Subject: Small dial indicator for toolroom use

Hello,

We supply toolrooms and would like our own compact dial indicator of the plunger type. Fitters clamp it in a stand to read run-out, end play and differences in height. We expect to sell 20,000 a year at a middle price.

It should measure over 5 mm and read to 0.01 mm, with an error of no more than 0.02 mm over the range. The divisions must be at least 0.9 mm apart, and whole millimetres must show as well. The user must be able to set zero anywhere round the dial by hand and lock it there.

The stem must fit our stands, which have 8 H7 clamps and grip 12 mm of length (stem 8 h6). Our contact points have M2.5 studs up to 5 mm long, and users change them themselves.

The force on the work should stay between 0.4 and 1.5 N whichever way the gauge points, and change by no more than 0.6 N over the range. Work often turns under the tip and drags it sideways. People also push the plunger past its end, and 100 N there must do no harm. A thumb on the window (20 N) must not touch the hands.

With everything that sticks out, the gauge must fit a space 95 mm long, 50 mm across the dial in any direction and 24 mm deep. It should weigh no more than 80 g, so that light stands hold still. It will work at 10 to 40 °C in dust, but without coolant.

Our own instrument shop will build it. Its finest gear hob is module 0.3, and it can't finish teeth after hardening.

Regards,
Purchasing, toolroom supplies

The designer's answer:

**What the brief comes to**

The range holds 500 divisions. At 0.9 mm each they need 450 mm of scale, and a 50 mm gauge has room for at most 157 mm round its edge. The long hand must therefore turn several times. One turn a millimetre gives 100 divisions, and a short hand counts the turns.

The load cases are the measuring force in every position, side drag at the tip, 100 N past the inner stop and 20 N on the window.

**One turn a millimetre from module 0.3**

A rack on the spindle has a pitch of π × 0.3 = 0.942 mm. An 11-tooth pinion on it turns once in 10.37 mm, so the train must gear up by about 10.4.

| Choice | Taken | Alternative | Why it loses |
|---|---|---|---|
| Train | two stages, 37/10 and 28/10 | one stage, 104/10 | the wheel's axis lies 17.1 mm from the centre and its teeth reach 33 mm; we have 25 |
| Rack pinion's bearings | one on each side of the rack | both in front of it | 0.03 mm of pivot play grows to about 0.07 mm at the rack |
| Return force | extension spring, plus a weak hairspring for backlash | hairspring alone | 0.4 N at the start takes 3.7 turns of preload; the same strip then ends near 980 MPa |
| Case metal | aluminium, 16 g | steel, 46 g | the gauge would weigh about 95 g |

The long hand turns once in 10.367/(3.7 × 2.8) = 1.0007 mm, an error of 0.004 mm over 5 mm. The pinions' profiles are shifted out by 0.4 module, which all but removes undercut at ten teeth; the wheels are shifted in by the same amount. A 25/19 pair turns the short hand 45.7° a millimetre.

Tooth play at the rack alone is 0.04 mm, or four divisions. A take-up wheel with a hairspring therefore loads the train from its far end, so that the same flanks touch both ways.

**Guiding and stopping the spindle**

The 4.494 mm spindle runs in two 4.5 mm bronze bushes, 48 mm apart between centres. They are reamed in line once they are in the case. Side drag can shift the rack by the play, at most 0.017 mm within the H6/g5 fit, which is 0.017 × tan 20° = 0.006 mm of reading. A 1.48 mm pin in a 1.5 mm slot keeps the rack facing its pinion.

A screw head on the spindle's top lands on the upper guide at rest and on the cap's floor after 5.3 mm. A 100 N push then pulls on the press seats of stem and upper guide. They are 7.03 mm in 7 mm bores, 4.2 mm long, with shoulders on spot faces.

**Measuring force**

- The return spring has 0.2 mm wire, a 2.4 mm mean diameter and 21 coils: 81,500 × 0.2⁴/(8 × 2.4³ × 21) = 0.056 N/mm. Its hooks bear 7.9 mm apart when it is free and 16.65 to 21.95 mm apart in the gauge. It is wound with 0.09 N of initial tension, a usual 69 MPa in the wire, and so gives 0.09 + 0.056 × 8.75 = 0.58 N at the start and 0.88 N at the end. With 0.2 N less, the gauge would start at about 0.33 N tip up. It hooks onto the guide pin and lies beside the spindle, so it adds no length.
- The hairspring adds 0.04 to 0.19 N at the spindle.
- Together they give 0.62 to 1.07 N with the gauge lying down. The moving parts weigh 0.09 N, to be added tip down and taken off tip up.

**A movement that swings into mesh**

Plate, bridges and arbors form one unit, centred by the case's 35 mm recess. The rack pinion sits 7.9 mm off centre, so turning the unit moves it into the rack. Two screws in slots then clamp it. Pivots of 0.67 mm run in 0.7 mm jewels.

**Dial, zero and lock**

The bezel carries scale, spacer and crystal round a fixed inner dial. A wave washer pushes this stack forward with 3.6 N, which gives a light friction. Three humps of a wire clip hold the bezel on, each with a 0.4 mm catch. The play of plate, bezel and scale puts the scale at most (0.05 + 0.1 + 0.1)/2 = 0.13 mm off the hand's axis, or 0.001 mm of reading.

Fingers give the 7 mm lock knob about 50 N·mm, so the M2.5 screw pushes with 50/(0.2 × 2.5) = 100 N. A rocking shoe passes about 63 N of this to the bezel's skirt.

A flat crystal in the same seat would lie 0.1 mm below the top of the hand's hub. The crystal is therefore domed by 1.1 mm, which leaves 1 mm.

**Pieces, materials and processes at 20,000 a year**

| Pieces | Material | Process and what it asks |
|---|---|---|
| Case | aluminium 6061-T6 | turn, mill, ream, anodise; opposed bores in line |
| Stem, spindle | stainless 420 | turn, harden, grind; rack and holes cut before hardening |
| Upper guide | stainless 303 | turn, grind the seat |
| Bushes | phosphor bronze | turn |
| Cap, contact point, lock screw | brass C360 | turn, knurl, nickel-plate |
| Stop screw | steel C10C | cold-head, roll the thread, zinc |
| Guide pin | stainless 304 | cold-head, grind |
| Clamp shoe | steel C45 | stamp, bend, harden, nickel-plate |
| Plate, bridges, slotted guide | brass C260 | stamp; ream seats, broach the slot |
| Drive and take-up wheels | phosphor bronze, spring-hard | blank, ream, hob from the bore |
| Other wheels | brass C260 | blank, ream, hob from the bore |
| Pillars, collet, stud | brass C360 | turn |
| Pinions, take-up arbor | tool steel O1 | turn, hob the pinions, harden, grind pivots; shafts below the root circle let the hob run out |
| Hairspring, wave washer | phosphor bronze | bend from strip; stamp and form |
| Return spring, bezel clip | spring steel | coil with initial tension; bend |
| Hands | spring steel | stamp, blacken |
| Hubs | brass C260 | turn, nickel-plate |
| Dials | white-coated aluminium 5052 | cut, engrave 0.3 mm into 0.5 mm sheet |
| Spacer ring | stainless 304 | bend from strip |
| Bezel, back | ABS | mould; turn the bezel's bore and clip groove, so the mould needs no undercut |
| Crystal | acrylic | mould, even 1.2 mm wall |

We buy the 2.5 mm ball, ten ruby jewels and the M1.6 screws.

**Order of assembly**

1. Press bushes into stem and upper guide, and these into the case; ream both bushes in one pass.
2. Build the movement on its plate. The pillars' spigots enter the train bridge before the pivots do.
3. Fit spindle, stop screw, contact point and guide pin.
4. Lower the movement in, wind the hairspring by 120° and swing into mesh.
5. Fit slotted guide and return spring, then set the mesh and clamp it.
6. Add inner dial, wave washer, scale and hands; lay the wire clip in the case's groove and snap on the finished bezel.
7. Fit shoe, lock screw, cap and back; test against gauge blocks.

**Check against the brief**

| Target | Verdict |
|---|---|
| 5 mm range | met, 5.3 mm between stops |
| Error 0.02 mm | to be tested on each gauge; teeth are cut before hardening, so no sum proves it |
| Divisions 0.9 mm apart | met, 1.04 mm at the short ticks' inner ends |
| Whole millimetres | not yet clear: the short hand counts them, but its 11 ticks mark half millimetres all alike; figures 0 to 5 must be added to the model |
| Zero anywhere, locked | turns all round; the lock's hold is to be tested |
| Stem 8 h6, 12 mm | straight for 14.9 mm; ground to 7.994 mm, but the bush swells the nose to 7.999 mm and h6 ends at 8.000, so the nose must be gauged after pressing |
| M2.5, 5 mm studs | met, thread 6 mm deep |
| Force 0.4 to 1.5 N | inside by the nominal sums: 0.62 − 0.09 − 0.07 = 0.46 N tip up on the return stroke, 1.07 + 0.09 + 0.07 = 1.23 N tip down on the way in. The 0.07 N of friction is an estimate, to be tested; only 0.06 N is left for a weak return spring, so its drawing needs a load tolerance |
| Change 0.6 N | 0.43 N from the springs over 5 mm; about 0.56 N estimated with friction, to be tested |
| 100 N past the stop | to be tested; the seats should hold 230 N at 40 °C |
| 20 N on the window | to be tested; the dome should touch at about 30 N, but the bezel first gives way by up to 0.2 of the 1 mm |
| 95 × 50 × 24 mm | met, 85.1 × 45.4 (over the lock knob) × 21.3 mm |
| 80 g | met, about 65 g |
| 10 to 40 °C | the bezel stays free: at 10 °C it shrinks by about 0.02 of its 0.1 mm play; the error at both ends is to be tested |
| Dust | to be tested; the fits alone keep it out |
| Shop's hob and teeth | met, module 0.3, none finished after hardening |
| Middle price | not costed; to be priced before release, against a figure we must ask of the buyer |

Weak spots still open:
- The gauge is not shockproof. A spindle that snaps back from full stroke loads the drive wheel's bronze teeth to about 0.95 of their yield when the tip points down. Hard brass, which yields at about 435 MPa, would reach its limit at a mean pull of 0.65 N; ours is then 0.85 + 0.09 = 0.94 N and loads the teeth √(0.94/0.65) = 1.20 times as hard. The bronze yields at about 550 MPa, and 1.20 × 435/550 = 0.95. Fatigue must still be worked out, and the stop cushioned or the drive wheel strengthened if the teeth won't last.
- Forcing the bezel round against a tight lock may hurt its skirt. The torque it bears must be found, and its wall thickened if fingers can exceed that.
- The pillars' press seats are only 1 mm long and rely on their 4 mm shoulders. Their hold against the screws' tightening torque has to be proved before release.

design.py (build123d, millimetres) builds the pieces and their assembly, and ends with product, the parts list, where each made piece names the folder of its shop programs. Its other words: bodies: what moves as one, the first standing still; joins: how the copies of a body hold; joints: a tree, each at 0 in the pose drawn; stops: copies that meet at the end of a range; couples: gears, screws, belts and cables; springs: their two ends; order: each copy with the way it comes from, and how far; show: about six seconds of the product at work; comes_out: pulls right out; in_place: wound, tied or threaded where it sits; yearly: how many are made in a year; spec: the ratings, loads, sizes and flows of such a product; turn: leaves its place by turning; tolerances: datums, sizes and fits that matter, by piece. Part 1 of 2:

FILE: design.py
"""Plunger dial indicator, 0-5 mm x 0.01 mm. It lies on its back, the stem toward -x."""
from math import acos, atan2, cos, degrees, hypot, pi, radians, sin, sqrt, tan

from build123d import *


def polar(r, angle, centre=(0, 0)):
    return centre[0] + r * cos(radians(angle)), centre[1] + r * sin(radians(angle))


# Fits and threads: holes are stock sizes, play and interference are on the shaft
PLAY, PRESS, LIGHT_PRESS = 0.03, 0.03, 0.02
SEAT, JEWEL_SEAT = 2, 1.98  # reamed seats of wheels, pillars and stud, and of the jewels
SCREW_D, SCREW_PITCH, SCREW_L, SCREW_HOLE = 1.6, 0.35, 3, 1.8  # M1.6 screws
STUD_THREAD, STUD_PITCH, RELIEF_W = 2.5, 0.45, 1.1  # M2.5, the contact thread of ISO 463
RELIEF_D, KNURL_DEPTH = STUD_THREAD - 1.4 * STUD_PITCH, 0.2

# Case and back
CASE_D, CASE_BORE, CASE_TOP, CASE_EDGE, AXIS_Z = 37.4, 28, 16.7, 0.2, 6.8
BACK_D, BACK_T, LIP_H, LIP_T, LIP_ROOT = 36.2, 1.4, 0.8, 1, 0.25
BACK_SCREW_L, BACK_HEAD_D, BACK_TAP_L = 5, 3, 4.5
BACK_SCREWS = [polar(15.6, angle) for angle in (90, 210, 330)]
MOUNT_R, MOUNT_ANGLES, MOUNT_SWING = 15.4, (60, 240), 2  # the slots that set the rack's mesh
POCKET_W, MOUNT_WEB = 4.2, 1.4
RECESS_D, UNDERCUT_D, GROOVE_W = 35, 35.3, 0.5  # the recess centres plate, dial and wave washer
CLIP_Z, CLIP_WIRE, CLIP_GROOVE_D = 16.05, 0.4, 36.4
CLIP_TOP = CLIP_Z + CLIP_WIRE / 2
CROSS_BORE, CROSS_MOUTH, SPOT_D, SPOT_X = 7, 7.2, 8.2, 18.2  # stem and upper guide are pressed home on spot faces

# Spindle line
STROKE = 5.3
STEM_D, STEM_END, STEM_NOSE = 8, -34.4, 0.8  # 8 h6 stem for the 8 H7 clamp of a gauge stand, ISO 463
STEM_GROUND_D = STEM_D - 0.006  # its bush swells the nose to 7.999
STEM_SEAT_D, STEM_SEAT_L = CROSS_BORE + PRESS, SPOT_X - CASE_BORE / 2  # ground press seat of stem and upper guide
STEM_L = -STEM_END - CASE_BORE / 2
BUSH_D, BUSH_BORE, BUSH_L, GUIDE_BORE = 5.5, 4.5, 4, 4.7
SPINDLE_D = BUSH_BORE - 0.006  # H6/g5 in the bushes, which are reamed in line once they are in the case
SPINDLE_END, SPINDLE_TOP, SPINDLE_TAP_L = -43.8, 22.8, 6
SPINDLE_L = SPINDLE_TOP - SPINDLE_END
TIP_L, TIP_STUD_L, TIP_NECK_D, TIP_NECK_L, TIP_CONE_D, TIP_NOSE_D = 7.1, 4.5, 3.9, 0.5, 4.4, 3.1
TIP_KNURL_D, TIP_KNURL_L, TIP_RIBS = 5, 2, 20
BALL_D, BALL_OUT, BALL_HOLE, BALL_HOLE_L = 2.5, 0.9, 2.48, 1.1
STOP_HEAD_D, STOP_HEAD_H, STOP_SLOT_W, STOP_SLOT_H = 5.5, 1.6, 0.6, 0.7
CAP_X, CAP_L, CAP_D, CAP_DOME, CAP_KNURL_D, CAP_KNURL_L, CAP_RIBS = 18.8, 14.5, 7.5, 0.7, 8.8, 8.6, 46
CAP_THREAD, CAP_PITCH, CAP_TAP_L, CAP_BORE = 7, 0.5, 5, 5.9
CAP_BORE_L = SPINDLE_TOP + STOP_HEAD_H + STROKE - CAP_X  # its flat floor stops the spindle
GUIDE_SHOULDER, GUIDE_L = CAP_X - CASE_BORE / 2, SPINDLE_TOP - CASE_BORE / 2

# Guide pin, slotted guide and return spring
SLIDE_T, SLIDE_BEND_R, SLIDE_Y, SLIDE_X0, SLIDE_X1, SLIDE_H, SLOT_W, SLOT_R = 0.5, 0.5, 6.4, -5.5, 11.1, 4.7, 1.5, 0.3
SLIDE_FOOT = [(SLIDE_X1, 7.7), (6, 11.3), (SLIDE_X0, 11.3)]
PIN_X, PIN_D = 4, SLOT_W - 0.02  # a ground pin in a broached slot keeps the rack square to its pinion
PIN_L, PIN_STUD_L, PIN_HEX, PIN_HEX_L, PIN_NECK_D, PIN_NECK_W = 4.8, 3, 2.5, 1, 1.3, 0.6
SLOT_X, SLOT_L = PIN_X + STROKE / 2, STROKE + 2.2  # the pin reaches neither end
ANCHOR_X, ANCHOR_Y, ANCHOR_H, ANCHOR_HOLE = -11.5, 3.4, 3.3, 0.8
# Free length inside the hooks; with 0.09 N of initial tension the spring pulls 0.58 to 0.88 N
SPRING_Y, SPRING_D, SPRING_WIRE, SPRING_COILS, SPRING_FREE = 4.6, 2.6, 0.2, 21, 7.9
SPRING_L, PIN_NECK = PIN_X - PIN_NECK_D / 2 - ANCHOR_X, SPRING_Y - SPINDLE_D / 2

# Gear train. A turn of the long hand takes pi x 0.3 x 11 x 10/37 x 10/28 = 1.0007 mm.
MODULE, PRESSURE_ANGLE, SHIFT, BACKLASH = 0.3, 20, 0.4, 0.02  # pinions are shifted out, wheels in
RACK_PINION_TEETH, PINION_TEETH, COUNTER_TEETH = 11, 10, 19
LARGE_TEETH, MIDDLE_TEETH, SMALL_TEETH, WHEEL_T = 37, 28, 25, 1
RACK_PITCH, RACK_GAPS, RACK_Y = pi * MODULE, 11, MODULE - SPINDLE_D / 2
FIRST_STAGE, SECOND_STAGE = (MODULE * (teeth + PINION_TEETH) / 2 for teeth in (LARGE_TEETH, MIDDLE_TEETH))
CENTRE, DRIVE = (0, 0), (-7, RACK_Y - MODULE * (RACK_PINION_TEETH / 2 + SHIFT))
DRIVE_R, DRIVE_ANGLE = hypot(*DRIVE), degrees(atan2(DRIVE[1], DRIVE[0]))
MIDDLE = polar(SECOND_STAGE, DRIVE_ANGLE + degrees(acos((DRIVE_R**2 + SECOND_STAGE**2 - FIRST_STAGE**2) / (2 * DRIVE_R * SECOND_STAGE))))
TAKE_UP = polar(FIRST_STAGE, 10)
COUNTER = polar(MODULE * (SMALL_TEETH + COUNTER_TEETH) / 2, 85, DRIVE)
RACK_X = DRIVE[0] - (RACK_GAPS - 3) * RACK_PITCH  # the first gap
DRIVE_RATE = 360 / (RACK_PITCH * RACK_PINION_TEETH)  # degrees a millimetre

# Movement frame
PLATE_D, PLATE_T, PLATE_Z = RECESS_D - 0.05, 1.2, 14.8
EXTRUDE_D, EXTRUDE_H = SCREW_D - SCREW_PITCH + PLATE_T, 0.4
BRIDGE_D, BRIDGE_T, PINION_HOLE, EYE_R = 27.2, 1, 4.5, 2.3
PILLAR_D, PILLAR_L, LONG_PILLAR_L, SPIGOT_D, SPIGOT_L, PILLAR_TAP_L = 4, 4.3, 5.2, 2.5, 0.9, 3.5  # the spigots enter a bridge before the pivots do
PILLARS, LONG_PILLARS = [(7, -8.5), (-3.5, 9.4), (4.5, 9.4)], [(-6.8, -8.4), (-2.4, -9.8)]
JEWEL_D, JEWEL_BORE, JEWEL_T = 2, 0.7, 0.8  # friction jewels, pressed in flush under a flat punch
BRIDGE_Z = PLATE_Z - PILLAR_L - BRIDGE_T
PINION_BRIDGE_Z = BRIDGE_Z - LONG_PILLAR_L - BRIDGE_T
SMALL_Z, LARGE_Z, MIDDLE_Z = 11, 12, 13.3  # undersides of the wheels

# Hairspring: the stroke opens its coils, so that they never touch, and its stud stands outside the wheel
COLLET_D, COLLET_L, COLLET_SLIT, HAIR_HOLE = 3, 1.4, 0.4, 0.4
STUD_D, STUD_L, STUD_COLLAR_D, STUD_COLLAR_L = 1.4, 1.8, 2.6, 0.4
HAIR_T, HAIR_H, HAIR_PRELOAD, HAIR_TURN = 0.1, 0.2, 120, 40  # 0.04 to 0.19 N at the spindle
HAIR_START, HAIR_KNEE_R, HAIR_STEP, HAIR_LEG = (0.2, 1.1), 0.3, 0.16, 1.8
HAIR_RADII = [1.8 + HAIR_STEP * k for k in range(18)]  # half turns
HAIR_BENDS = [(HAIR_RADII[0] - HAIR_KNEE_R - HAIR_START[1], 0), (HAIR_KNEE_R, 90), *((r, 180) for r in HAIR_RADII), (HAIR_KNEE_R, -90),
              (HAIR_LEG + STUD_D / 2, 0)]
HAIR_Z = LARGE_Z + WHEEL_T + COLLET_L / 2
STUD = polar(HAIR_RADII[-1] + HAIR_STEP + HAIR_KNEE_R + HAIR_LEG, HAIR_TURN + 90, polar(HAIR_START[0] - 2 * HAIR_KNEE_R, HAIR_TURN, TAKE_UP))

# Dials and hands
DIAL_T, DIAL_D, DIAL_HOLE, DIAL_Z = 0.5, RECESS_D - 0.1, 2.2, PLATE_Z + PLATE_T
PEG_HOLE = 2.6  # the dial lies over the plate's two collars, and the wave washer holds it down
SCALE_D, SCALE_BORE, SCALE_Z, ZERO_ANGLE = 37.4, 22, 16.9, 62
TICKS, TICK_W, TICK_DEPTH, TICK_R, SHORT_TICK_R, LONG_TICK_R = 100, 0.15, 0.3, 18.2, 16.6, 15.2
COUNT_TICKS, COUNT_R, COUNT_TICK_R, COUNT_ZERO = 11, 3.6, 3.1, -92
COUNT_SWEEP = 5 * DRIVE_RATE * SMALL_TEETH / COUNTER_TEETH
HAND_T, HAND_HOLE, HUB_BORE, PIPE_D, RIVET_D, RIVET_H = 0.2, 1.5, 0.65, 1.2, 2.2, 0.15
LONG_HAND, LONG_HUB, LONG_HAND_Z = dict(eye=3.2, root=0.6, tip=0.2, reach=17.5), dict(d=3.4, h=0.7, edge=0.25, pipe=1.8), 18.2
HAND_KNEE, HAND_DROOP = 8.5, 3  # past the counter the long hand slopes down to the scale
SHORT_HAND, SHORT_HUB, SHORT_HAND_Z = dict(eye=2.3, root=0.4, tip=0.3, reach=3.1), dict(d=2.4, h=0.8, edge=0.3, pipe=0.8), 16.9

# Bezel
BEZEL_D, BEZEL_BORE, BEZEL_Z, BEZEL_H, BEZEL_TOP_D, BEZEL_SLOPE_H = 40.7, 37.5, 15, 5.6, 38.8, 1
WINDOW_D = 36.9
SKIRT_D, SKIRT_H = 39.6, 1  # the shoe clamps this skirt; it needs a 0.9 wall to fill, and so shows under the ribs
SNAP_D, LEAD_W, LEAD_H = 38.3, 0.45, 0.55  # the clip's groove and its lead-in
FLUTES, FLUTE_W, FLUTE_DEPTH, FLUTE_CORNER, FLUTE_START, DRAFT = 72, 1, 0.45, 0.3, 1.3, 1
KEYWAY_W, KEYWAY_H, TAB_W, TAB_R = 1.2, 2.7, 1.1, SNAP_D / 2 - 0.1
CRYSTAL_SEAT, CRYSTAL_LEAD = BEZEL_BORE - 0.2, 0.3  # the crystal passes the bore freely and is pressed home against the lip
CRYSTAL_D, CRYSTAL_T, CRYSTAL_Z, DOME_R, DOME_H = CRYSTAL_SEAT + 0.08, 1.2, 19, 18.2, 1.1  # the dome clears the hub by 1
BORE_L, LIP_Z, LEDGE_Z = (z - BEZEL_Z for z in (CRYSTAL_Z, CRYSTAL_Z + CRYSTAL_T, CLIP_TOP - CLIP_WIRE))
BEZEL_INSIDE = [(BEZEL_BORE + 2 * LEAD_W, 0), (BEZEL_BORE, LEAD_H), (BEZEL_BORE, BORE_L), (CRYSTAL_SEAT, BORE_L + CRYSTAL_LEAD), (CRYSTAL_SEAT, LIP_Z)]
SPACER_T, SPACER_H, SPACER_GAP = 0.5, CRYSTAL_Z - SCALE_Z - DIAL_T, 1
SPACER_R = (BEZEL_BORE - SPACER_T) / 2
CLIP_R, HUMP_H, HUMP_R, CLIP_GAP = (CLIP_GROOVE_D + CLIP_WIRE) / 2, 0.65, 12, 12
HUMP_ANGLE = degrees(acos((CLIP_R - HUMP_R) / (CLIP_R - HUMP_R + HUMP_H)))
HUMP_FLANK = ((CLIP_R - HUMP_R) * tan(radians(HUMP_ANGLE)), 0)
HUMP, CLIP_END = [HUMP_FLANK, (HUMP_R, 2 * HUMP_ANGLE), HUMP_FLANK], (CLIP_R, 60 - HUMP_ANGLE - CLIP_GAP / 2)
CLIP_BENDS = [CLIP_END, *[*HUMP, (CLIP_R, 120 - 2 * HUMP_ANGLE)] * 2, *HUMP, CLIP_END]
CLIP_START, CLIP_HEADING = polar(CLIP_R, CLIP_GAP / 2), polar(1, 90 + CLIP_GAP / 2)
WAVE_D, WAVE_BORE, WAVE_T, WAVE_FREE, WAVES = 34.8, 31.8, 0.15, 0.8, 6  # 3.6 N when squeezed by 0.4

# Bezel lock
LOCK_ANGLE, LOCK_Z, LOCK_STUD_L, KNOB_D, KNOB_L, KNOB_DOME, KNOB_RIBS = -58, 12.9, 6, 7, 3.4, 0.6, 30
SHOE_T, SHOE_W, SHOE_HOLE, SHOE_TOP, SHOE_BOTTOM, SHOE_CORNER, SHOE_BEND_R = 0.8, 6, 2.7, 2.9, 2.3, 2, 1.2
TOE_W, TOE_DROP, TOE_HOLE, TOE_DEPTH = 2, 4.2, 2.4, 1.2
TOE_L = (SKIRT_D - CASE_D) / 2 + TOE_DEPTH
CONE_H = 0.5  # the screw bears on the shoe with a 90 degree cone, so that the shoe can rock
KNOB_R = SKIRT_D / 2 + SHOE_T + CONE_H - (SHOE_HOLE - STUD_THREAD) / 2

# Arbors
PIVOT_D, PIVOT_L, ARBOR_D, COLLAR_D, END_SHAKE = JEWEL_BORE - PLAY, 0.75, 1.2, 2.8, 0.08
PIVOT_EDGE, LEAD_L, HAND_TAPER = 0.15, 0.2, 40  # pivots and wheel seats have cones to lead them in; the hands sit on tapers of 1 in 40
PIVOT_TIP_D = PIVOT_D - 2 * PIVOT_EDGE
LOW_SHOULDER, SHOULDER = (z + BRIDGE_T + END_SHAKE for z in (PINION_BRIDGE_Z, BRIDGE_Z))


def tip_d(teeth, shift):
    return MODULE * (teeth + 2 + 2 * shift)


def hand_seat(z, hub):
    length = hub["pipe"] + hub["h"]
    return [(PIVOT_D, z - hub["pipe"]), (PIVOT_D - length / HAND_TAPER, z + hub["h"])]


def staff(shoulder, d, z0, z1, seat_top=None, end=None):
    """Corners (diameter, z from the lower shoulder) of an arbor: below its thickest step, that step, and above it."""
    top, seat = PLATE_Z - END_SHAKE, SEAT + PRESS
    below = [(PIVOT_TIP_D, shoulder - PIVOT_L), (PIVOT_D, shoulder - PIVOT_L + PIVOT_EDGE), (PIVOT_D, shoulder), (ARBOR_D, shoulder), (ARBOR_D, z0)]
    neck = [(seat, z1), (seat, seat_top), (SEAT - 0.1, seat_top + LEAD_L), (ARBOR_D, seat_top + LEAD_L)] if seat_top else [(ARBOR_D, z1)]
    above = [*neck, (ARBOR_D, top), (PIVOT_D, top), *(end or [(PIVOT_D, top + PIVOT_L - PIVOT_EDGE), (PIVOT_TIP_D, top + PIVOT_L)])]
    return [[(size, z - shoulder) for size, z in part] for part in (below, [(d, z0), (d, z1)], above)]


RACK_PINION = staff(LOW_SHOULDER, tip_d(RACK_PINION_TEETH, SHIFT), 4.9, SMALL_Z, LARGE_Z + WHEEL_T)
MIDDLE_PINION = staff(SHOULDER, tip_d(PINION_TEETH, SHIFT), 11.7, MIDDLE_Z, MIDDLE_Z + WHEEL_T)
CENTRE_PINION = staff(SHOULDER, tip_d(PINION_TEETH, SHIFT), 11.7, 14.4, end=hand_seat(LONG_HAND_Z, LONG_HUB))
COUNTER_PINION = staff(SHOULDER, tip_d(COUNTER_TEETH, SHIFT), 10.8, 11.7, end=hand_seat(SHORT_HAND_Z, SHORT_HUB))
TAKE_UP_ARBOR = staff(SHOULDER, COLLAR_D, 11.2, LARGE_Z, LARGE_Z + WHEEL_T + COLLET_L)
BRIDGE_JEWELS = [CENTRE, MIDDLE, TAKE_UP, COUNTER]
PLATE_SEATS = [(JEWEL_SEAT, [*BRIDGE_JEWELS, DRIVE]), (SEAT, [*PILLARS, STUD])]
BRIDGE_SEATS = [(JEWEL_SEAT, BRIDGE_JEWELS), (SEAT, LONG_PILLARS), (SPIGOT_D, PILLARS)]
PINION_BRIDGE_SEATS = [(JEWEL_SEAT, [DRIVE]), (SPIGOT_D, LONG_PILLARS)]
MOUNTS = [polar(MOUNT_R, angle) for angle in MOUNT_ANGLES]

UP, DOWN = (Align.CENTER, Align.CENTER, Align.MIN), (Align.CENTER, Align.CENTER, Align.MAX)


def rod(d, z0, z1, mode=Mode.ADD):
    """A round step on the axis of the part being built."""
    with Locations((0, 0, z0)):
        Cylinder(d / 2, z1 - z0, align=UP, mode=mode)


def rim(part, z):
    """The largest circular edge at height z."""
    return part.edges().filter_by(GeomType.CIRCLE).filter_by_position(Axis.Z, z - 1e-4, z + 1e-4).sort_by(SortBy.RADIUS)[-1]


def blind_hole(d, depth):
    """A drilled hole with its 118 degree point."""
    Cylinder(d / 2, depth, align=DOWN, mode=Mode.SUBTRACT)
    with Locations((0, 0, -depth)):
        Cone(0, d / 2, d / 2 / tan(radians(59)), align=DOWN, mode=Mode.SUBTRACT)


def tapped_hole(d, pitch, depth):
    """The thread, and the tap drill two pitches further."""
    Cylinder(d / 2, depth, align=DOWN, mode=Mode.SUBTRACT)
    blind_hole(d - pitch, depth + 2 * pitch)


def threaded_stud(part, length, top=0):
    """An M2.5 stud from top down to -length, with relief and lead-in."""
    rod(RELIEF_D, top - RELIEF_W, top)
    rod(STUD_THREAD, -length, top - RELIEF_W)
    chamfer(rim(part, -length), 0.7 * STUD_PITCH)


def knurl(d, ribs, z0, z1):
    """Straight knurl, DIN 82 RAA."""
    with BuildSketch(Plane.XY.offset(z0)) as grooves:
        with PolarLocations(d / 2, ribs):
            RegularPolygon(KNURL_DEPTH, 4)
    extrude(grooves.sketch, z1 - z0, mode=Mode.SUBTRACT)


def radial(angle, r, z):
    """A plane that faces outward from the axis, with its y up."""
    return Plane((*polar(r, angle), z), x_dir=(*polar(1, angle + 90), 0), z_dir=(*polar(1, angle), 0))


def under(place, z):
    """Hanging down from height z."""
    return Pos(*place, z) * Rot(180, 0, 0)


def along(x, way=1):
    """On the spindle's axis, pointing to the cap (1) or to the tip (-1)."""
    return Pos(x, 0, AXIS_Z) * Rot(0, 90 * way, 0)


def make_case():
    with BuildPart() as case:
        rod(CASE_D, BACK_T, CASE_TOP)
        chamfer([rim(case, BACK_T), rim(case, CASE_TOP)], CASE_EDGE)
        rod(CASE_D, CLIP_TOP - GROOVE_W, CLIP_TOP, Mode.SUBTRACT)
        rod(CLIP_GROOVE_D, BACK_T, CASE_TOP)
        Hole(CASE_BORE / 2)
        rod(RECESS_D, PLATE_Z, CASE_TOP, Mode.SUBTRACT)
        rod(UNDERCUT_D, PLATE_Z, PLATE_Z + GROOVE_W, Mode.SUBTRACT)
        with Locations(along(SPOT_X), along(-SPOT_X, -1)):
            rod(SPOT_D, 0, 1, Mode.SUBTRACT)
            CounterSinkHole(CROSS_BORE / 2, CROSS_MOUTH / 2, SPOT_X, 90)
        for width, top in ((POCKET_W, PLATE_Z - MOUNT_WEB), (SCREW_HOLE, PLATE_Z)):
            with BuildSketch():
                for angle in MOUNT_ANGLES:
                    SlotArc(Edge.make_circle(MOUNT_R, start_angle=angle - MOUNT_SWING, end_angle=angle + MOUNT_SWING), width)
            extrude(amount=top, mode=Mode.SUBTRACT)
        with Locations([under(place, BACK_T) for place in BACK_SCREWS]):
            tapped_hole(SCREW_D, SCREW_PITCH, BACK_TAP_L)
        with Locations(radial(LOCK_ANGLE, CASE_D / 2, LOCK_Z)):
            rod(STUD_THREAD, -LOCK_STUD_L, 0, Mode.SUBTRACT)
            with Locations((0, -TOE_DROP)):
                blind_hole(TOE_HOLE, TOE_DEPTH)
    return case.part


def make_back():
    with BuildPart() as back:
        with BuildSketch(Plane.XY.offset(BACK_T)):
            Circle(BACK_D / 2)
        extrude(amount=-BACK_T, taper=2)
        fillet(rim(back, 0), 0.3)
        with BuildSketch(Plane.XY.offset(BACK_T)):  # dust lip
            Circle(CASE_BORE / 2 - LIP_ROOT)
            Circle(CASE_BORE / 2 - LIP_ROOT - LIP_T, mode=Mode.SUBTRACT)
        extrude(amount=LIP_H)
        fillet(back.edges().filter_by(GeomType.CIRCLE).group_by(Axis.Z)[-2].sort_by(SortBy.RADIUS)[:2], LIP_ROOT)
        with Locations([under(place, 0) for place in BACK_SCREWS]):
            CounterSinkHole(SCREW_HOLE / 2, BACK_HEAD_D / 2 + 0.1, counter_sink_angle=90)
    return back.part

def make_stem():
    with BuildPart() as stem:
        rod(STEM_SEAT_D, 0, STEM_SEAT_L)
        chamfer(rim(stem, 0), 0.3)
        rod(STEM_GROUND_D, STEM_SEAT_L, STEM_L - STEM_NOSE)
        with Locations((0, 0, STEM_L)):
            Cone(STEM_GROUND_D / 2, (STEM_D - STEM_NOSE) / 2, STEM_NOSE, align=DOWN)
            CounterBoreHole(GUIDE_BORE / 2, BUSH_D / 2, BUSH_L)
    return stem.part

def make_upper_guide():
    with BuildPart() as guide:
        rod(STEM_SEAT_D, 0, STEM_SEAT_L)
        rod(STEM_D, STEM_SEAT_L, GUIDE_SHOULDER)
        rod(CAP_THREAD - 1.4 * CAP_PITCH, GUIDE_SHOULDER, GUIDE_SHOULDER + RELIEF_W)
        rod(CAP_THREAD, GUIDE_SHOULDER + RELIEF_W, GUIDE_L)
        chamfer([rim(guide, 0), rim(guide, GUIDE_L)], 0.3)
        with Locations(under(CENTRE, 0)):
            CounterBoreHole(GUIDE_BORE / 2, BUSH_D / 2, BUSH_L)
    return guide.part


def make_bush():
    with BuildPart() as bush:
        rod(BUSH_D + LIGHT_PRESS, 0, BUSH_L)
        chamfer([rim(bush, 0), rim(bush, BUSH_L)], 0.15)
        Hole(BUSH_BORE / 2)
    return bush.part


def make_cap():
    with BuildPart() as cap:
        with BuildSketch(Plane.XZ):
            with BuildLine():
                r, step = CAP_KNURL_D / 2, (CAP_KNURL_D - CAP_D) / 2
                side = Polyline((0, CAP_L), (0, 0), (r - KNURL_DEPTH, 0), (r, KNURL_DEPTH), (r, CAP_KNURL_L - step),
                                (CAP_D / 2, CAP_KNURL_L), (CAP_D / 2, CAP_L - CAP_DOME))
                TangentArc(side @ 0, side @ 1, tangent=(1, 0))
            make_face()
        revolve(axis=Axis.Z)
        knurl(CAP_KNURL_D, CAP_RIBS, 0, CAP_KNURL_L)
        with Locations(under(CENTRE, 0)):
            tapped_hole(CAP_THREAD, CAP_PITCH, CAP_TAP_L)
            Hole(CAP_BORE / 2, CAP_BORE_L)
    return cap.part


def make_spindle():
    with BuildPart() as spindle:
        rod(SPINDLE_D, 0, SPINDLE_L)
        chamfer(spindle.edges().filter_by(GeomType.CIRCLE), 0.15)
        with Locations(under(CENTRE, 0), (0, 0, SPINDLE_L)):
            tapped_hole(STUD_THREAD, STUD_PITCH, SPINDLE_TAP_L)
        with Locations(radial(90, 0, PIN_X - SPINDLE_END)):  # for the guide pin
            Hole(SCREW_D / 2)
        with BuildSketch(Plane.YZ):  # rack
            half, depth = RACK_PITCH / 4 + BACKLASH / 2, 1.25 * MODULE
            lean = depth * tan(radians(PRESSURE_ANGLE))
            with Locations([(RACK_Y, RACK_X - SPINDLE_END + k * RACK_PITCH) for k in range(RACK_GAPS)]):
                Polygon((depth, lean - half), (depth, half - lean), (-depth, half + lean), (-depth, -half - lean), align=None)
        extrude(amount=SPINDLE_D, both=True, mode=Mode.SUBTRACT)
    return spindle.part


def make_contact_point():
    with BuildPart() as point:
        collar = TIP_NECK_L + TIP_KNURL_L
        rod(TIP_KNURL_D, TIP_NECK_L, collar)
        chamfer(point.edges().filter_by(GeomType.CIRCLE), 0.15)
        knurl(TIP_KNURL_D, TIP_RIBS, TIP_NECK_L, collar)
        rod(TIP_NECK_D, 0, TIP_NECK_L)
        with Locations((0, 0, collar)):
            Cone(TIP_CONE_D / 2, TIP_NOSE_D / 2, TIP_L - collar, align=UP)
        threaded_stud(point, TIP_STUD_L)
        with Locations((0, 0, TIP_L)):
            blind_hole(BALL_HOLE, BALL_HOLE_L)
    return point.part


def make_ball():
    with BuildPart() as ball:
        Sphere(BALL_D / 2)
    return ball.part


def make_stop_screw():
    with BuildPart() as screw:
        rod(STOP_HEAD_D, 0, STOP_HEAD_H)
        fillet(rim(screw, STOP_HEAD_H), 0.3)
        rod(RELIEF_D, -RELIEF_W, 0)
        rod(STUD_THREAD, -TIP_STUD_L, -RELIEF_W)
        with Locations((0, 0, STOP_HEAD_H)):
            Box(STOP_HEAD_D, STOP_SLOT_W, STOP_SLOT_H, align=DOWN, mode=Mode.SUBTRACT)
    return screw.part


def make_guide_pin():
    with BuildPart() as pin:
        with BuildSketch():
            RegularPolygon(PIN_HEX / 2, 6, major_radius=False)
        extrude(amount=PIN_HEX_L)
        rod(PIN_D, -1.5 * SCREW_PITCH, PIN_L)
        rod(SCREW_D, -PIN_STUD_L, -1.5 * SCREW_PITCH)
        for d, mode in ((PIN_D, Mode.SUBTRACT), (PIN_NECK_D, Mode.ADD)):  # groove for the spring's hook
            rod(d, PIN_NECK - PIN_NECK_W / 2, PIN_NECK + PIN_NECK_W / 2, mode)
    return pin.part


def elbow(corner, u, v, t, r):
    """Section of a sheet bent square: legs u and v from its outer corner, thickness t, inner radius r."""
    x, y = corner
    inner = (x + t * u / abs(u), y + t * v / abs(v))
    with BuildSketch() as section:
        Polygon(corner, (x + u, y), (x + u, inner[1]), inner, (inner[0], y + v), (x, y + v), align=None)
        fillet(section.vertices().sort_by_distance(corner)[0], r + t)
        fillet(section.vertices().sort_by_distance(inner)[0], r)
    return section.sketch


def make_slotted_guide():
    with BuildPart() as guide:
        foot_y, wall_y, anchor_x = SLIDE_Y + SLIDE_T + SLIDE_BEND_R, SLIDE_Y + SLIDE_T, ANCHOR_X - SLIDE_T
        with BuildSketch(Plane.XY.offset(-SLIDE_T)):
            Polygon((SLIDE_X0, foot_y), (SLIDE_X1, foot_y), *SLIDE_FOOT, align=None)
            with Locations(*PILLARS[1:]):
                Circle(SCREW_HOLE / 2, mode=Mode.SUBTRACT)
        extrude(amount=SLIDE_T)
        with BuildSketch(Plane.YZ.offset(SLIDE_X0)):
            add(elbow((SLIDE_Y, 0), foot_y - SLIDE_Y + 0.2, -SLIDE_H, SLIDE_T, SLIDE_BEND_R))
        extrude(amount=SLIDE_X1 - SLIDE_X0, dir=(1, 0, 0))
        with BuildSketch(Plane.XY.offset(-SLIDE_H)):  # the arm that anchors the return spring
            add(elbow((anchor_x, wall_y), SLIDE_X0 - anchor_x, ANCHOR_Y - wall_y, SLIDE_T, SLIDE_BEND_R))
        extrude(amount=ANCHOR_H, dir=(0, 0, 1))
        with BuildSketch(Plane.XZ.offset(-SLIDE_Y)):
            with Locations((SLOT_X, AXIS_Z - BRIDGE_Z)):
                RectangleRounded(SLOT_L, SLOT_W, SLOT_R)
        extrude(amount=-SLIDE_T, mode=Mode.SUBTRACT)
        with Locations(Pos(0, SPRING_Y, -BRIDGE_Z) * along(ANCHOR_X)):
            Hole(ANCHOR_HOLE / 2, SLIDE_T)
    return guide.part


def make_return_spring():
    # An extension spring with a hook at each end, drawn as its envelope
    with BuildPart() as spring:
        rod(SPRING_D, 0, SPRING_L)
        Hole(SPRING_D / 2 - SPRING_WIRE)
    return spring.part


def holes(*groups):
    """Through holes, as (diameter, places)."""
    for d, places in groups:
        with Locations(*places):
            Hole(d / 2)


def make_main_plate():
    with BuildPart() as plate:
        rod(PLATE_D, 0, PLATE_T)
        with Locations([(*place, PLATE_T) for place in MOUNTS]):  # extruded collars lengthen the threads
            Cylinder(EXTRUDE_D / 2, EXTRUDE_H, align=UP)
        holes(*PLATE_SEATS, (SCREW_D, MOUNTS))
    return plate.part


def make_train_bridge():
    with BuildPart() as bridge:
        rod(BRIDGE_D, 0, BRIDGE_T)
        holes(*BRIDGE_SEATS, (PINION_HOLE, [DRIVE]))
    return bridge.part


def make_pinion_bridge():
    with BuildPart() as bridge:
        with BuildSketch():
            Polygon(DRIVE, *LONG_PILLARS, align=None)
            offset(amount=EYE_R)
        extrude(amount=BRIDGE_T)
        holes(*PINION_BRIDGE_SEATS)
    return bridge.part


def make_pillar(length=PILLAR_L):
    with BuildPart() as pillar:
        rod(PILLAR_D, 0, length)
        rod(SEAT + PRESS, -BRIDGE_T, 0)
        rod(SPIGOT_D - PLAY, length, length + SPIGOT_L)
        chamfer([rim(pillar, -BRIDGE_T), rim(pillar, length + SPIGOT_L)], 0.1)
        with Locations((0, 0, length + SPIGOT_L)):
            tapped_hole(SCREW_D, SCREW_PITCH, PILLAR_TAP_L)
    return pillar.part


def make_long_pillar():
    return make_pillar(LONG_PILLAR_L)


def make_jewel():
    with BuildPart() as jewel:
        rod(JEWEL_D, 0, JEWEL_T)
        with Locations((0, 0, JEWEL_T)):
            CounterSinkHole(JEWEL_BORE / 2, JEWEL_BORE, counter_sink_angle=100)
    return jewel.part


def gear(teeth, shift):
    """Involute outline, with a tooth on +x."""
    alpha, step = radians(PRESSURE_ANGLE), 360 / teeth
    base, tip, root = MODULE * teeth / 2 * cos(alpha), tip_d(teeth, shift) / 2, MODULE * (teeth / 2 - 1.25 + shift)

    def flank(r, side, middle):
        roll = acos(min(base / r, 1))
        half = (pi / 2 + 2 * shift * tan(alpha) - BACKLASH / MODULE) / teeth + tan(alpha) - alpha - tan(roll) + roll
        return polar(r, middle + side * degrees(half))

    arcs = []
    for at in (k * step for k in range(teeth)):
        arcs += [[flank(r, side, at) for r in (root, (root + tip) / 2, tip)] for side in (-1, 1)]
        arcs += [[flank(tip, -1, at), polar(tip, at), flank(tip, 1, at)], [flank(root, 1, at), polar(root, at + step / 2), flank(root, -1, at + step)]]
    return Face(Wire([Edge.make_three_point_arc(*arc) for arc in arcs]))


def arbor(corners, teeth=0):
    """A turned arbor; a pinion's teeth are cut on its thickest step."""
    below, body, above = corners
    with BuildPart() as shaft:
        with BuildSketch(Plane.XZ):
            for part in (below, above) if teeth else corners:
                Polygon((0, part[0][1]), *((d / 2, z) for d, z in part), (0, part[-1][1]), align=None)
        revolve(axis=Axis.Z)
        if teeth:
            extrude(Pos(0, 0, body[0][1]) * gear(teeth, SHIFT), body[1][1] - body[0][1], dir=(0, 0, 1))
    return shaft.part


def make_rack_pinion():
    return arbor(RACK_PINION, RACK_PINION_TEETH)


def make_middle_pinion():
    return arbor(MIDDLE_PINION, PINION_TEETH)


def make_centre_pinion():
    return arbor(CENTRE_PINION, PINION_TEETH)


def make_counter_pinion():
    return arbor(COUNTER_PINION, COUNTER_TEETH)


def make_take_up_arbor():
    return arbor(TAKE_UP_ARBOR)


def wheel(teeth):
    with BuildPart() as disc:
        extrude(gear(teeth, -SHIFT), WHEEL_T, dir=(0, 0, 1))
        Hole(SEAT / 2)
    return disc.part


def make_large_wheel():  # drive wheel and take-up wheel
    return wheel(LARGE_TEETH)


def make_middle_wheel():
    return wheel(MIDDLE_TEETH)


def make_small_wheel():  # drives the counter
    return wheel(SMALL_TEETH)


def make_collet():  # split, so that it springs onto its seat and can be turned to trim the preload
    with BuildPart() as collet:
        rod(COLLET_D, 0, COLLET_L)
        Hole(SEAT / 2)
        with Locations((COLLET_D / 2, 0, 0)):
            Box(COLLET_D, COLLET_SLIT, COLLET_L, align=UP, mode=Mode.SUBTRACT)
        with Locations(Pos(HAIR_START[0], 0) * radial(90, 0, COLLET_L / 2).location):  # takes the hairspring's tail
            rod(HAIR_HOLE, 0, COLLET_D, Mode.SUBTRACT)
    return collet.part


def make_stud():
    with BuildPart() as stud:
        rod(SEAT + PRESS, -BRIDGE_T, 0)
        chamfer(rim(stud, -BRIDGE_T), 0.1)
        rod(STUD_COLLAR_D, 0, STUD_COLLAR_L)
        rod(STUD_D, STUD_COLLAR_L, STUD_L)
        with Locations(radial(90, 0, PLATE_Z - HAIR_Z)):  # takes the hairspring's outer end
            Hole(HAIR_HOLE / 2)
    return stud.part


def bent(start, heading, bends, section):
    """Wire or strip bent flat: (radius, degrees to the left) for a bend, (length, 0) for a straight."""
    with BuildPart() as wire:
        with BuildLine() as path:
            at, way = Vector(start), Vector(heading)
            for size, angle in bends:
                leg = JernArc(at, way, size, angle) if angle else Line(at, at + way * size)
                at, way = leg @ 1, leg % 1
        with BuildSketch(Plane(Vector(start), x_dir=Vector(heading[1], -heading[0]), z_dir=Vector(heading))):
            add(section)
        sweep(path=path.line)
    return wire.part


def make_hairspring():
    return bent(HAIR_START, (0, 1), HAIR_BENDS, Rectangle(HAIR_T, HAIR_H))


def make_bezel_clip():  # at its free size; the bezel's groove presses its three humps in by 0.1
    return bent(CLIP_START, CLIP_HEADING, CLIP_BENDS, Circle(CLIP_WIRE / 2))


def make_spacer_ring():  # it springs out against the bezel's bore, between crystal and scale ring
    return bent((SPACER_R, 0), (0, 1), [(SPACER_R, 360 - SPACER_GAP)], Rectangle(SPACER_T, SPACER_H))


def make_inner_dial():
    with BuildPart() as dial:
        rod(DIAL_D, 0, DIAL_T)
        holes((DIAL_HOLE, [CENTRE, COUNTER]), (PEG_HOLE, MOUNTS))
        with BuildSketch(Plane((*COUNTER, DIAL_T))):
            SlotArc(Edge.make_circle(COUNT_R, start_angle=COUNT_ZERO, end_angle=COUNT_ZERO + COUNT_SWEEP), TICK_W)
            with PolarLocations((COUNT_R + COUNT_TICK_R) / 2, COUNT_TICKS, COUNT_ZERO, COUNT_SWEEP, endpoint=True):
                Rectangle(COUNT_R - COUNT_TICK_R, TICK_W)
        extrude(amount=-TICK_DEPTH, mode=Mode.SUBTRACT)
    return dial.part


def make_scale_ring():
    with BuildPart() as scale:
        with BuildSketch():
            Circle(SCALE_D / 2)
            Circle(SCALE_BORE / 2, mode=Mode.SUBTRACT)
            with Locations((TAB_R, 0)):  # tab for the bezel's keyway
                Rectangle(TAB_W, TAB_W, align=(Align.MAX, Align.CENTER))
        extrude(amount=DIAL_T)
        with BuildSketch(Plane.XY.offset(DIAL_T)):
            for inner, count in ((SHORT_TICK_R, TICKS), (LONG_TICK_R, TICKS // 5)):
                with PolarLocations((TICK_R + inner) / 2, count):
                    Rectangle(TICK_R - inner, TICK_W)
        extrude(amount=-TICK_DEPTH, mode=Mode.SUBTRACT)
    return scale.part


def waved(inner, outer):
    """The wave washer's underside, between two diameters."""
    rise, angles = (WAVE_FREE - WAVE_T) / 2, range(0, 360, 5)
    rims = [Edge.make_spline([(*polar(d / 2, a), rise * (1 + cos(radians(WAVES * a)))) for a in angles], periodic=True) for d in (inner, outer)]
    return Face.make_surface_from_curves(*rims)


def make_wave_washer():  # at its free height; dial and scale ring squeeze it by 0.4
    with BuildPart() as washer:
        extrude(waved(WAVE_BORE, WAVE_D), WAVE_T, dir=(0, 0, 1))
    return washer.part


def hand(eye, root, tip, reach):
    with BuildSketch() as outline:
        Circle(eye / 2)
        Polygon((0, -root / 2), (reach, -tip / 2), (reach, tip / 2), (0, root / 2), align=None)
        fillet(outline.vertices().filter_by_position(Axis.X, eye / 4, eye / 2), 2 * root)
        Circle(HAND_HOLE / 2, mode=Mode.SUBTRACT)
    return outline.sketch


def make_long_hand():
    with BuildPart() as blade:
        extrude(hand(**LONG_HAND), 1, both=True)
        with BuildSketch(Plane.XZ):
            underside = [(-LONG_HAND["eye"], 0), (HAND_KNEE, 0), polar(LONG_HAND["reach"], -HAND_DROOP, (HAND_KNEE, 0))]
            Polygon(*underside, *((x, z + HAND_T) for x, z in reversed(underside)), align=None)
        extrude(amount=LONG_HAND["eye"], both=True, mode=Mode.INTERSECT)
    return blade.part


def make_short_hand():
    with BuildPart() as blade:
        extrude(hand(**SHORT_HAND), HAND_T)
    return blade.part


def hub(d, h, edge, pipe, collar_d=RIVET_D, collar_h=RIVET_H):
    """The hand lies on z = 0, and the collar under it is riveted over."""
    with BuildPart() as body:
        rod(d, HAND_T, HAND_T + h)
        fillet(rim(body, HAND_T + h), edge)
        rod(PIPE_D, -pipe, 0)
        rod(min(HAND_HOLE, collar_d), 0, HAND_T)
        rod(collar_d, -collar_h, 0)
        Hole(HUB_BORE / 2)
    return body.part


def make_long_hub():
    return hub(**LONG_HUB)


def make_short_hub():
    return hub(**SHORT_HUB)

def moulded_bezel():
    with BuildPart() as ring:
        r, lean, slope_z = BEZEL_D / 2, tan(radians(DRAFT)), BEZEL_H - BEZEL_SLOPE_H
        with BuildSketch(Plane.XZ):
            Polygon((WINDOW_D / 2 + lean * BEZEL_H, 0), (SKIRT_D / 2, 0), (SKIRT_D / 2, SKIRT_H), (r, SKIRT_H),
                    (r - lean * (slope_z - SKIRT_H), slope_z), (BEZEL_TOP_D / 2, BEZEL_H), (WINDOW_D / 2, BEZEL_H), align=None)
        revolve(axis=Axis.Z)
        with BuildSketch(Plane.XY.offset(FLUTE_START)):
            with PolarLocations(r, FLUTES, 180 / FLUTES):
                RectangleRounded(2 * FLUTE_DEPTH, FLUTE_W, FLUTE_CORNER)
        extrude(amount=BEZEL_H, taper=-DRAFT, mode=Mode.SUBTRACT)
        # Keyway for the scale ring, and a notch through which a blade presses the clip's humps in to free the bezel
        for reach, height in ((SNAP_D / 2, KEYWAY_H), (r, SKIRT_H)):
            Box(reach, KEYWAY_W, height, align=(Align.MIN, Align.CENTER, Align.MIN), mode=Mode.SUBTRACT)
    return ring.part

def make_bezel():
    with BuildPart() as bezel:
        add(moulded_bezel())
        with BuildSketch(Plane.XZ):  # one turned bore centres case, scale ring and crystal
            Polygon((0, 0), *((d / 2, z) for d, z in BEZEL_INSIDE), (0, LIP_Z), align=None)
        revolve(axis=Axis.Z, mode=Mode.SUBTRACT)
        rod(SNAP_D, LEDGE_Z, LEDGE_Z + GROOVE_W, Mode.SUBTRACT)
    return bezel.part


def make_crystal():
    with BuildPart() as crystal:
        with BuildSketch(Plane.XZ):
            with BuildLine():
                for z in (0, CRYSTAL_T):
                    TangentArc((0, z + DOME_H), (DOME_R, z), tangent=(1, 0))
                Polyline((DOME_R, 0), (CRYSTAL_D / 2, 0), (CRYSTAL_D / 2, CRYSTAL_T), (DOME_R, CRYSTAL_T))
                Line((0, DOME_H), (0, DOME_H + CRYSTAL_T))
            make_face()
        revolve(axis=Axis.Z)
    return crystal.part


def make_lock_screw():
    with BuildPart() as screw:
        with BuildSketch(Plane.XZ):
            with BuildLine():
                r = KNOB_D / 2
                side = Polyline((0, KNOB_L + KNOB_DOME), (0, 0), (r - KNURL_DEPTH, 0), (r, KNURL_DEPTH), (r, KNOB_L))
                TangentArc(side @ 0, side @ 1, tangent=(1, 0))
            make_face()
        revolve(axis=Axis.Z)
        knurl(KNOB_D, KNOB_RIBS, 0, KNOB_L + KNOB_DOME)
        Cone(STUD_THREAD / 2, STUD_THREAD / 2 + CONE_H, CONE_H, align=DOWN)
        threaded_stud(screw, LOCK_STUD_L, -CONE_H)
    return screw.part


def make_clamp_shoe():  # a rocker: its toe stands on the floor of a hole in the case, its top bears on the bezel's skirt
    with BuildPart() as shoe:
        with BuildSketch():
            with Locations((0, (SHOE_TOP - SHOE_BOTTOM) / 2)):
                RectangleRounded(SHOE_W, SHOE_TOP + SHOE_BOTTOM, SHOE_CORNER)
        extrude(amount=SHOE_T)
        with BuildSketch(Plane.YZ):
            add(elbow((-TOE_DROP - SHOE_T / 2, SHOE_T), TOE_DROP, -TOE_L - SHOE_T, SHOE_T, SHOE_BEND_R))
        extrude(amount=TOE_W / 2, both=True)
        Hole(SHOE_HOLE / 2)
    return shoe.part


def cross_recess(z):
    with Locations((0, 0, z)):
        for turn in (0, 90):
            Box(SCREW_D, 0.4, 0.7, rotation=(0, 0, turn), align=DOWN, mode=Mode.SUBTRACT)


def make_screw():  # ISO 7045 pan head
    with BuildPart() as screw:
        rod(3.2, 0, 1.3)
        fillet(rim(screw, 1.3), 0.7)
        rod(SCREW_D, -SCREW_L, 0)
        cross_recess(1.3)
    return screw.part


def make_back_screw():  # ISO 7046 countersunk head
    with BuildPart() as screw:
        Cone(SCREW_D / 2, BACK_HEAD_D / 2, (BACK_HEAD_D - SCREW_D) / 2, align=DOWN)
        rod(SCREW_D, -BACK_SCREW_L, 0)
        cross_recess(0)
    return screw.part


def meshed(place, teeth, mate, mate_teeth, mate_turn=0):
    """The turn at which a gear's gap faces its mate's tooth."""
    line = degrees(atan2(place[1] - mate[1], place[0] - mate[0]))
    return line + 180 + (180 + (line - mate_turn) * mate_teeth) / teeth


if __name__ == "__main__":
    screw, back_screw, jewel, bush = make_screw(), make_back_screw(), make_jewel(), make_bush()
    pillar, long_pillar, large_wheel = make_pillar(), make_long_pillar(), make_large_wheel()
    middle_turn = meshed(MIDDLE, PINION_TEETH, DRIVE, LARGE_TEETH)
    centre_turn = meshed(CENTRE, PINION_TEETH, MIDDLE, MIDDLE_TEETH)
    take_up_turn = meshed(TAKE_UP, LARGE_TEETH, CENTRE, PINION_TEETH, centre_turn)
    counter_turn = meshed(COUNTER, COUNTER_TEETH, DRIVE, SMALL_TEETH)
    zero, hair_turn = Rot(0, 0, ZERO_ANGLE), Rot(0, 0, HAIR_TURN)
    assembly = Compound(children=[
        make_case(),  # Case
        make_back(),  # Back
        *[under(place, 0.1) * back_screw for place in BACK_SCREWS],  # Back screw
        along(-CASE_BORE / 2, -1) * make_stem(),  # Stem
        along(CASE_BORE / 2) * make_upper_guide(),  # Upper guide
        *[along(x) * bush for x in (STEM_END, CASE_BORE / 2)],  # Bush
        along(CAP_X) * make_cap(),  # Cap
        along(SPINDLE_END) * make_spindle(),  # Spindle
        along(SPINDLE_END, -1) * make_contact_point(),  # Contact point
        along(SPINDLE_END - TIP_L - BALL_OUT + BALL_D / 2) * make_ball(),  # Ball
        along(SPINDLE_TOP) * make_stop_screw(),  # Stop screw
        Pos(PIN_X, SPINDLE_D / 2, AXIS_Z) * Rot(-90, 0, 0) * make_guide_pin(),  # Guide pin
        Pos(0, 0, BRIDGE_Z) * make_slotted_guide(),  # Slotted guide
        Pos(0, SPRING_Y) * along(ANCHOR_X) * make_return_spring(),  # Return spring
        Pos(0, 0, PLATE_Z) * make_main_plate(),  # Main plate
        Pos(0, 0, BRIDGE_Z) * make_train_bridge(),  # Train bridge
        Pos(0, 0, PINION_BRIDGE_Z) * make_pinion_bridge(),  # Pinion bridge
        *[under(place, PLATE_Z) * pillar for place in PILLARS],  # Pillar
        *[under(place, BRIDGE_Z) * long_pillar for place in LONG_PILLARS],  # Long pillar
        *[Pos(*place, PLATE_Z) * jewel for place in [*BRIDGE_JEWELS, DRIVE]],  # Jewel
        *[under(place, BRIDGE_Z + BRIDGE_T) * jewel for place in BRIDGE_JEWELS],  # Jewel
        under(DRIVE, PINION_BRIDGE_Z + BRIDGE_T) * jewel,  # Jewel
        under(PILLARS[0], BRIDGE_Z) * screw,  # Screw
        *[under(place, BRIDGE_Z - SLIDE_T) * screw for place in PILLARS[1:]],  # Screw
        *[under(place, PINION_BRIDGE_Z) * screw for place in LONG_PILLARS],  # Screw
        *[under(place, PLATE_Z - MOUNT_WEB) * screw for place in MOUNTS],  # Screw
        Pos(*DRIVE, LOW_SHOULDER) * Rot(0, 0, 90) * make_rack_pinion(),  # Rack pinion
        Pos(*DRIVE, SMALL_Z) * make_small_wheel(),  # Small wheel
        Pos(*DRIVE, LARGE_Z) * large_wheel,  # Large wheel-1
        Pos(*MIDDLE, SHOULDER) * Rot(0, 0, middle_turn) * make_middle_pinion(),  # Middle pinion
        Pos(*MIDDLE, MIDDLE_Z) * make_middle_wheel(),  # Middle wheel
        Pos(*CENTRE, SHOULDER) * Rot(0, 0, centre_turn) * make_centre_pinion(),  # Centre pinion
        Pos(*COUNTER, SHOULDER) * Rot(0, 0, counter_turn) * make_counter_pinion(),  # Counter pinion
        Pos(*TAKE_UP, SHOULDER) * make_take_up_arbor(),  # Take-up arbor
        Pos(*TAKE_UP, LARGE_Z) * Rot(0, 0, take_up_turn) * large_wheel,  # Large wheel-2
        Pos(*TAKE_UP, LARGE_Z + WHEEL_T) * hair_turn * make_collet(),  # Collet
        Pos(*TAKE_UP, HAIR_Z) * hair_turn * make_hairspring(),  # Hairspring
        under(STUD, PLATE_Z) * Rot(0, 0, -HAIR_TURN) * make_stud(),  # Stud
        Pos(0, 0, DIAL_Z) * make_inner_dial(),  # Inner dial
        Pos(0, 0, LONG_HAND_Z) * zero * make_long_hand(),  # Long hand
        Pos(0, 0, LONG_HAND_Z) * make_long_hub(),  # Long hub
        Pos(*COUNTER, SHORT_HAND_Z) * Rot(0, 0, COUNT_ZERO) * make_short_hand(),  # Short hand
        Pos(*COUNTER, SHORT_HAND_Z) * make_short_hub(),  # Short hub
        Pos(0, 0, (DIAL_Z + DIAL_T + SCALE_Z - WAVE_FREE) / 2) * make_wave_washer(),  # Wave washer
        Pos(0, 0, CLIP_Z) * make_bezel_clip(),  # Bezel clip
        Pos(0, 0, BEZEL_Z) * zero * make_bezel(),  # Bezel
        Pos(0, 0, SCALE_Z) * zero * make_scale_ring(),  # Scale ring
        Pos(0, 0, CRYSTAL_Z - SPACER_H / 2) * zero * Rot(0, 0, 180 + SPACER_GAP / 2) * make_spacer_ring(),  # Spacer ring
        Pos(0, 0, CRYSTAL_Z) * make_crystal(),  # Crystal
        radial(LOCK_ANGLE, SKIRT_D / 2, LOCK_Z).location * make_clamp_shoe(),  # Clamp shoe
        radial(LOCK_ANGLE, KNOB_R, LOCK_Z).location * make_lock_screw(),  # Lock screw
    ])


def made(material, finish, *names, **more):
    return {name: {"folder": name.lower().replace(" ", "_").replace("-", "_"), "material": material, "finish": finish, **more} for name in names}


def thread(male, d, pitch, z0, z1):
    return {"male": male, "d": d, "pitch": pitch, "from": [0, 0, z0], "to": [0, 0, z1]}


def copies(name, *numbers):
    return [f"{name}-{n}" for n in numbers]


def put(names, way, travel):
    return {"put": [names] if isinstance(names, str) else names, "from": way, "travel": travel}


def group(name, first, *then):
    return {"group": name, "steps": [{"put": [first]}, *then]}


def hinge(name, at, z=LARGE_Z, **more):
    return {"name": name, "type": "hinge", "on": "frame", "moves": name, "at": [*at, z], "axis": FRONT, **more}


def geared(follows, drive, ratio, *between):
    return {"follows": follows, "drive": drive, "ratio": ratio, "between": between}


def held(d, length, size, ra):
    return {"at": [d / 2, 0, length / 2], "size": size, "ra": ra}


FRONT, REAR, TOP, TIP, LOCK_WAY = (0, 0, 1), (0, 0, -1), (1, 0, 0), (-1, 0, 0), (*polar(1, LOCK_ANGLE), 0)
IN_PLATE = [*copies("Jewel", 1, 2, 3, 4, 5), *copies("Pillar", 1, 2, 3)]
HAIR_TAIL = polar(HAIR_START[1], HAIR_TURN + 90, polar(HAIR_START[0], HAIR_TURN, TAKE_UP))

product = {
    "name": "Dial indicator, 0-5 mm x 0.01 mm",
    "yearly": 20000,
    "pieces": {
        **made("aluminium 6061-T6", "aluminium", "Case"),
        **made("ABS", "black plastic", "Back", "Bezel"),
        **made("stainless steel 420", "stainless steel", "Stem", "Spindle"),
        **made("stainless steel 303", "stainless steel", "Upper guide"),
        **made("phosphor bronze", "bronze", "Bush", "Large wheel"),  # the wheels from spring-hard strip, for snap-back
        **made("brass C360", "nickel", "Cap", "Contact point", "Lock screw"),
        **made("cold-heading steel C10C", "zinc steel", "Stop screw"),
        **made("stainless steel 304", "stainless steel", "Guide pin", "Spacer ring"),
        **made("steel C45", "nickel", "Clamp shoe"),
        **made("spring steel", "bright steel", "Return spring"),
        **made("brass C260", "brass", "Main plate", "Train bridge", "Pinion bridge", "Slotted guide", "Middle wheel", "Small wheel"),
        **made("brass C360", "brass", "Pillar", "Long pillar", "Collet", "Stud"),
        **made("tool steel O1", "bright steel", "Rack pinion", "Middle pinion", "Centre pinion", "Counter pinion", "Take-up arbor"),
        **made("phosphor bronze", "bronze", "Hairspring", "Wave washer", flexible=True),
        **made("aluminium 5052-H32", "white paint", "Inner dial", "Scale ring"),  # coil-coated sheet, engraved through its paint
        **made("spring steel", "blackened steel", "Long hand", "Short hand"),
        **made("brass C260", "nickel", "Long hub", "Short hub", set=True),
        **made("spring steel", "bright steel", "Bezel clip", flexible=True),
        **made("acrylic", "clear", "Crystal"),
        "Ball": {"bought": f"BALL {BALL_D}"},
        "Screw": {"bought": f"ISO7045 M{SCREW_D}x{SCREW_L}"},
        "Back screw": {"bought": "countersunk screw ISO 7046 M1.6 x 5, cross recess", "material": "mild steel", "finish": "blackened steel",
                       "grams": 0.09, "threads": [thread(True, SCREW_D, SCREW_PITCH, -0.7, -BACK_SCREW_L)]},
        "Jewel": {"bought": "ruby hole jewel 0.7 x 2 x 0.8, press-in", "material": "synthetic ruby", "grams": 0.01,
                  "finish": "#b0153a plastic"},
    },
    "bodies": {
        "frame": ["Case-1"],
        "spindle": ["Spindle-1", "Contact point-1", "Ball-1", "Stop screw-1", "Guide pin-1"],  # the contact point unscrews to be changed
        "drive": ["Rack pinion-1", "Small wheel-1", "Large wheel-1"],
        "middle": ["Middle pinion-1", "Middle wheel-1"],
        "long hand": ["Centre pinion-1", "Long hub-1", "Long hand-1"],
        "take-up": ["Take-up arbor-1", "Large wheel-2", "Collet-1"],
        "short hand": ["Counter pinion-1", "Short hub-1", "Short hand-1"],
        "bezel": ["Bezel-1", "Scale ring-1", "Spacer ring-1", "Crystal-1"],
        "lock": ["Lock screw-1"],
    },
    "joins": [
        *[[copy, host, "press"] for host, guests in {
            "Case-1": ["Stem-1", "Upper guide-1"], "Stem-1": ["Bush-1"], "Upper guide-1": ["Bush-2"], "Contact point-1": ["Ball-1"],
            "Main plate-1": [*IN_PLATE, "Stud-1"],
            "Train bridge-1": [*copies("Jewel", 6, 7, 8, 9), *copies("Long pillar", 1, 2)], "Pinion bridge-1": ["Jewel-10"],
            "Rack pinion-1": ["Small wheel-1", "Large wheel-1"], "Middle pinion-1": ["Middle wheel-1"], "Take-up arbor-1": ["Large wheel-2", "Collet-1"],
            "Centre pinion-1": ["Long hub-1"], "Counter pinion-1": ["Short hub-1"], "Bezel-1": ["Crystal-1"]}.items() for copy in guests],
        ["Long hub-1", "Long hand-1", "stake"], ["Short hub-1", "Short hand-1", "stake"],
        ["Stop screw-1", "Spindle-1", "glue"], ["Guide pin-1", "Spindle-1", "glue"],  # thread-locking compound
        ["Hairspring-1", "Stud-1", "crimp"],  # its inner end is crimped in the collet in the same way
    ],
    "joints": [
        {"name": "spindle", "type": "slide", "on": "frame", "moves": "spindle", "at": [0, 0, AXIS_Z], "axis": TOP, "range": [0, STROKE]},
        hinge("drive", DRIVE), hinge("middle", MIDDLE), hinge("long hand", CENTRE), hinge("take-up", TAKE_UP), hinge("short hand", COUNTER),
        {"name": "lock", "type": "screw", "on": "frame", "moves": "lock", "at": [*polar(CASE_D / 2, LOCK_ANGLE), LOCK_Z], "axis": LOCK_WAY,
         "pitch": STUD_PITCH, "range": [0, 3400], "comes_out": True},
        # Unlocked, the bezel stays set by the wave washer's friction
        hinge("bezel", CENTRE, CLIP_Z, after={"lock": 360}, holds_by=["Clamp shoe-1", "Bezel-1"]),
    ],
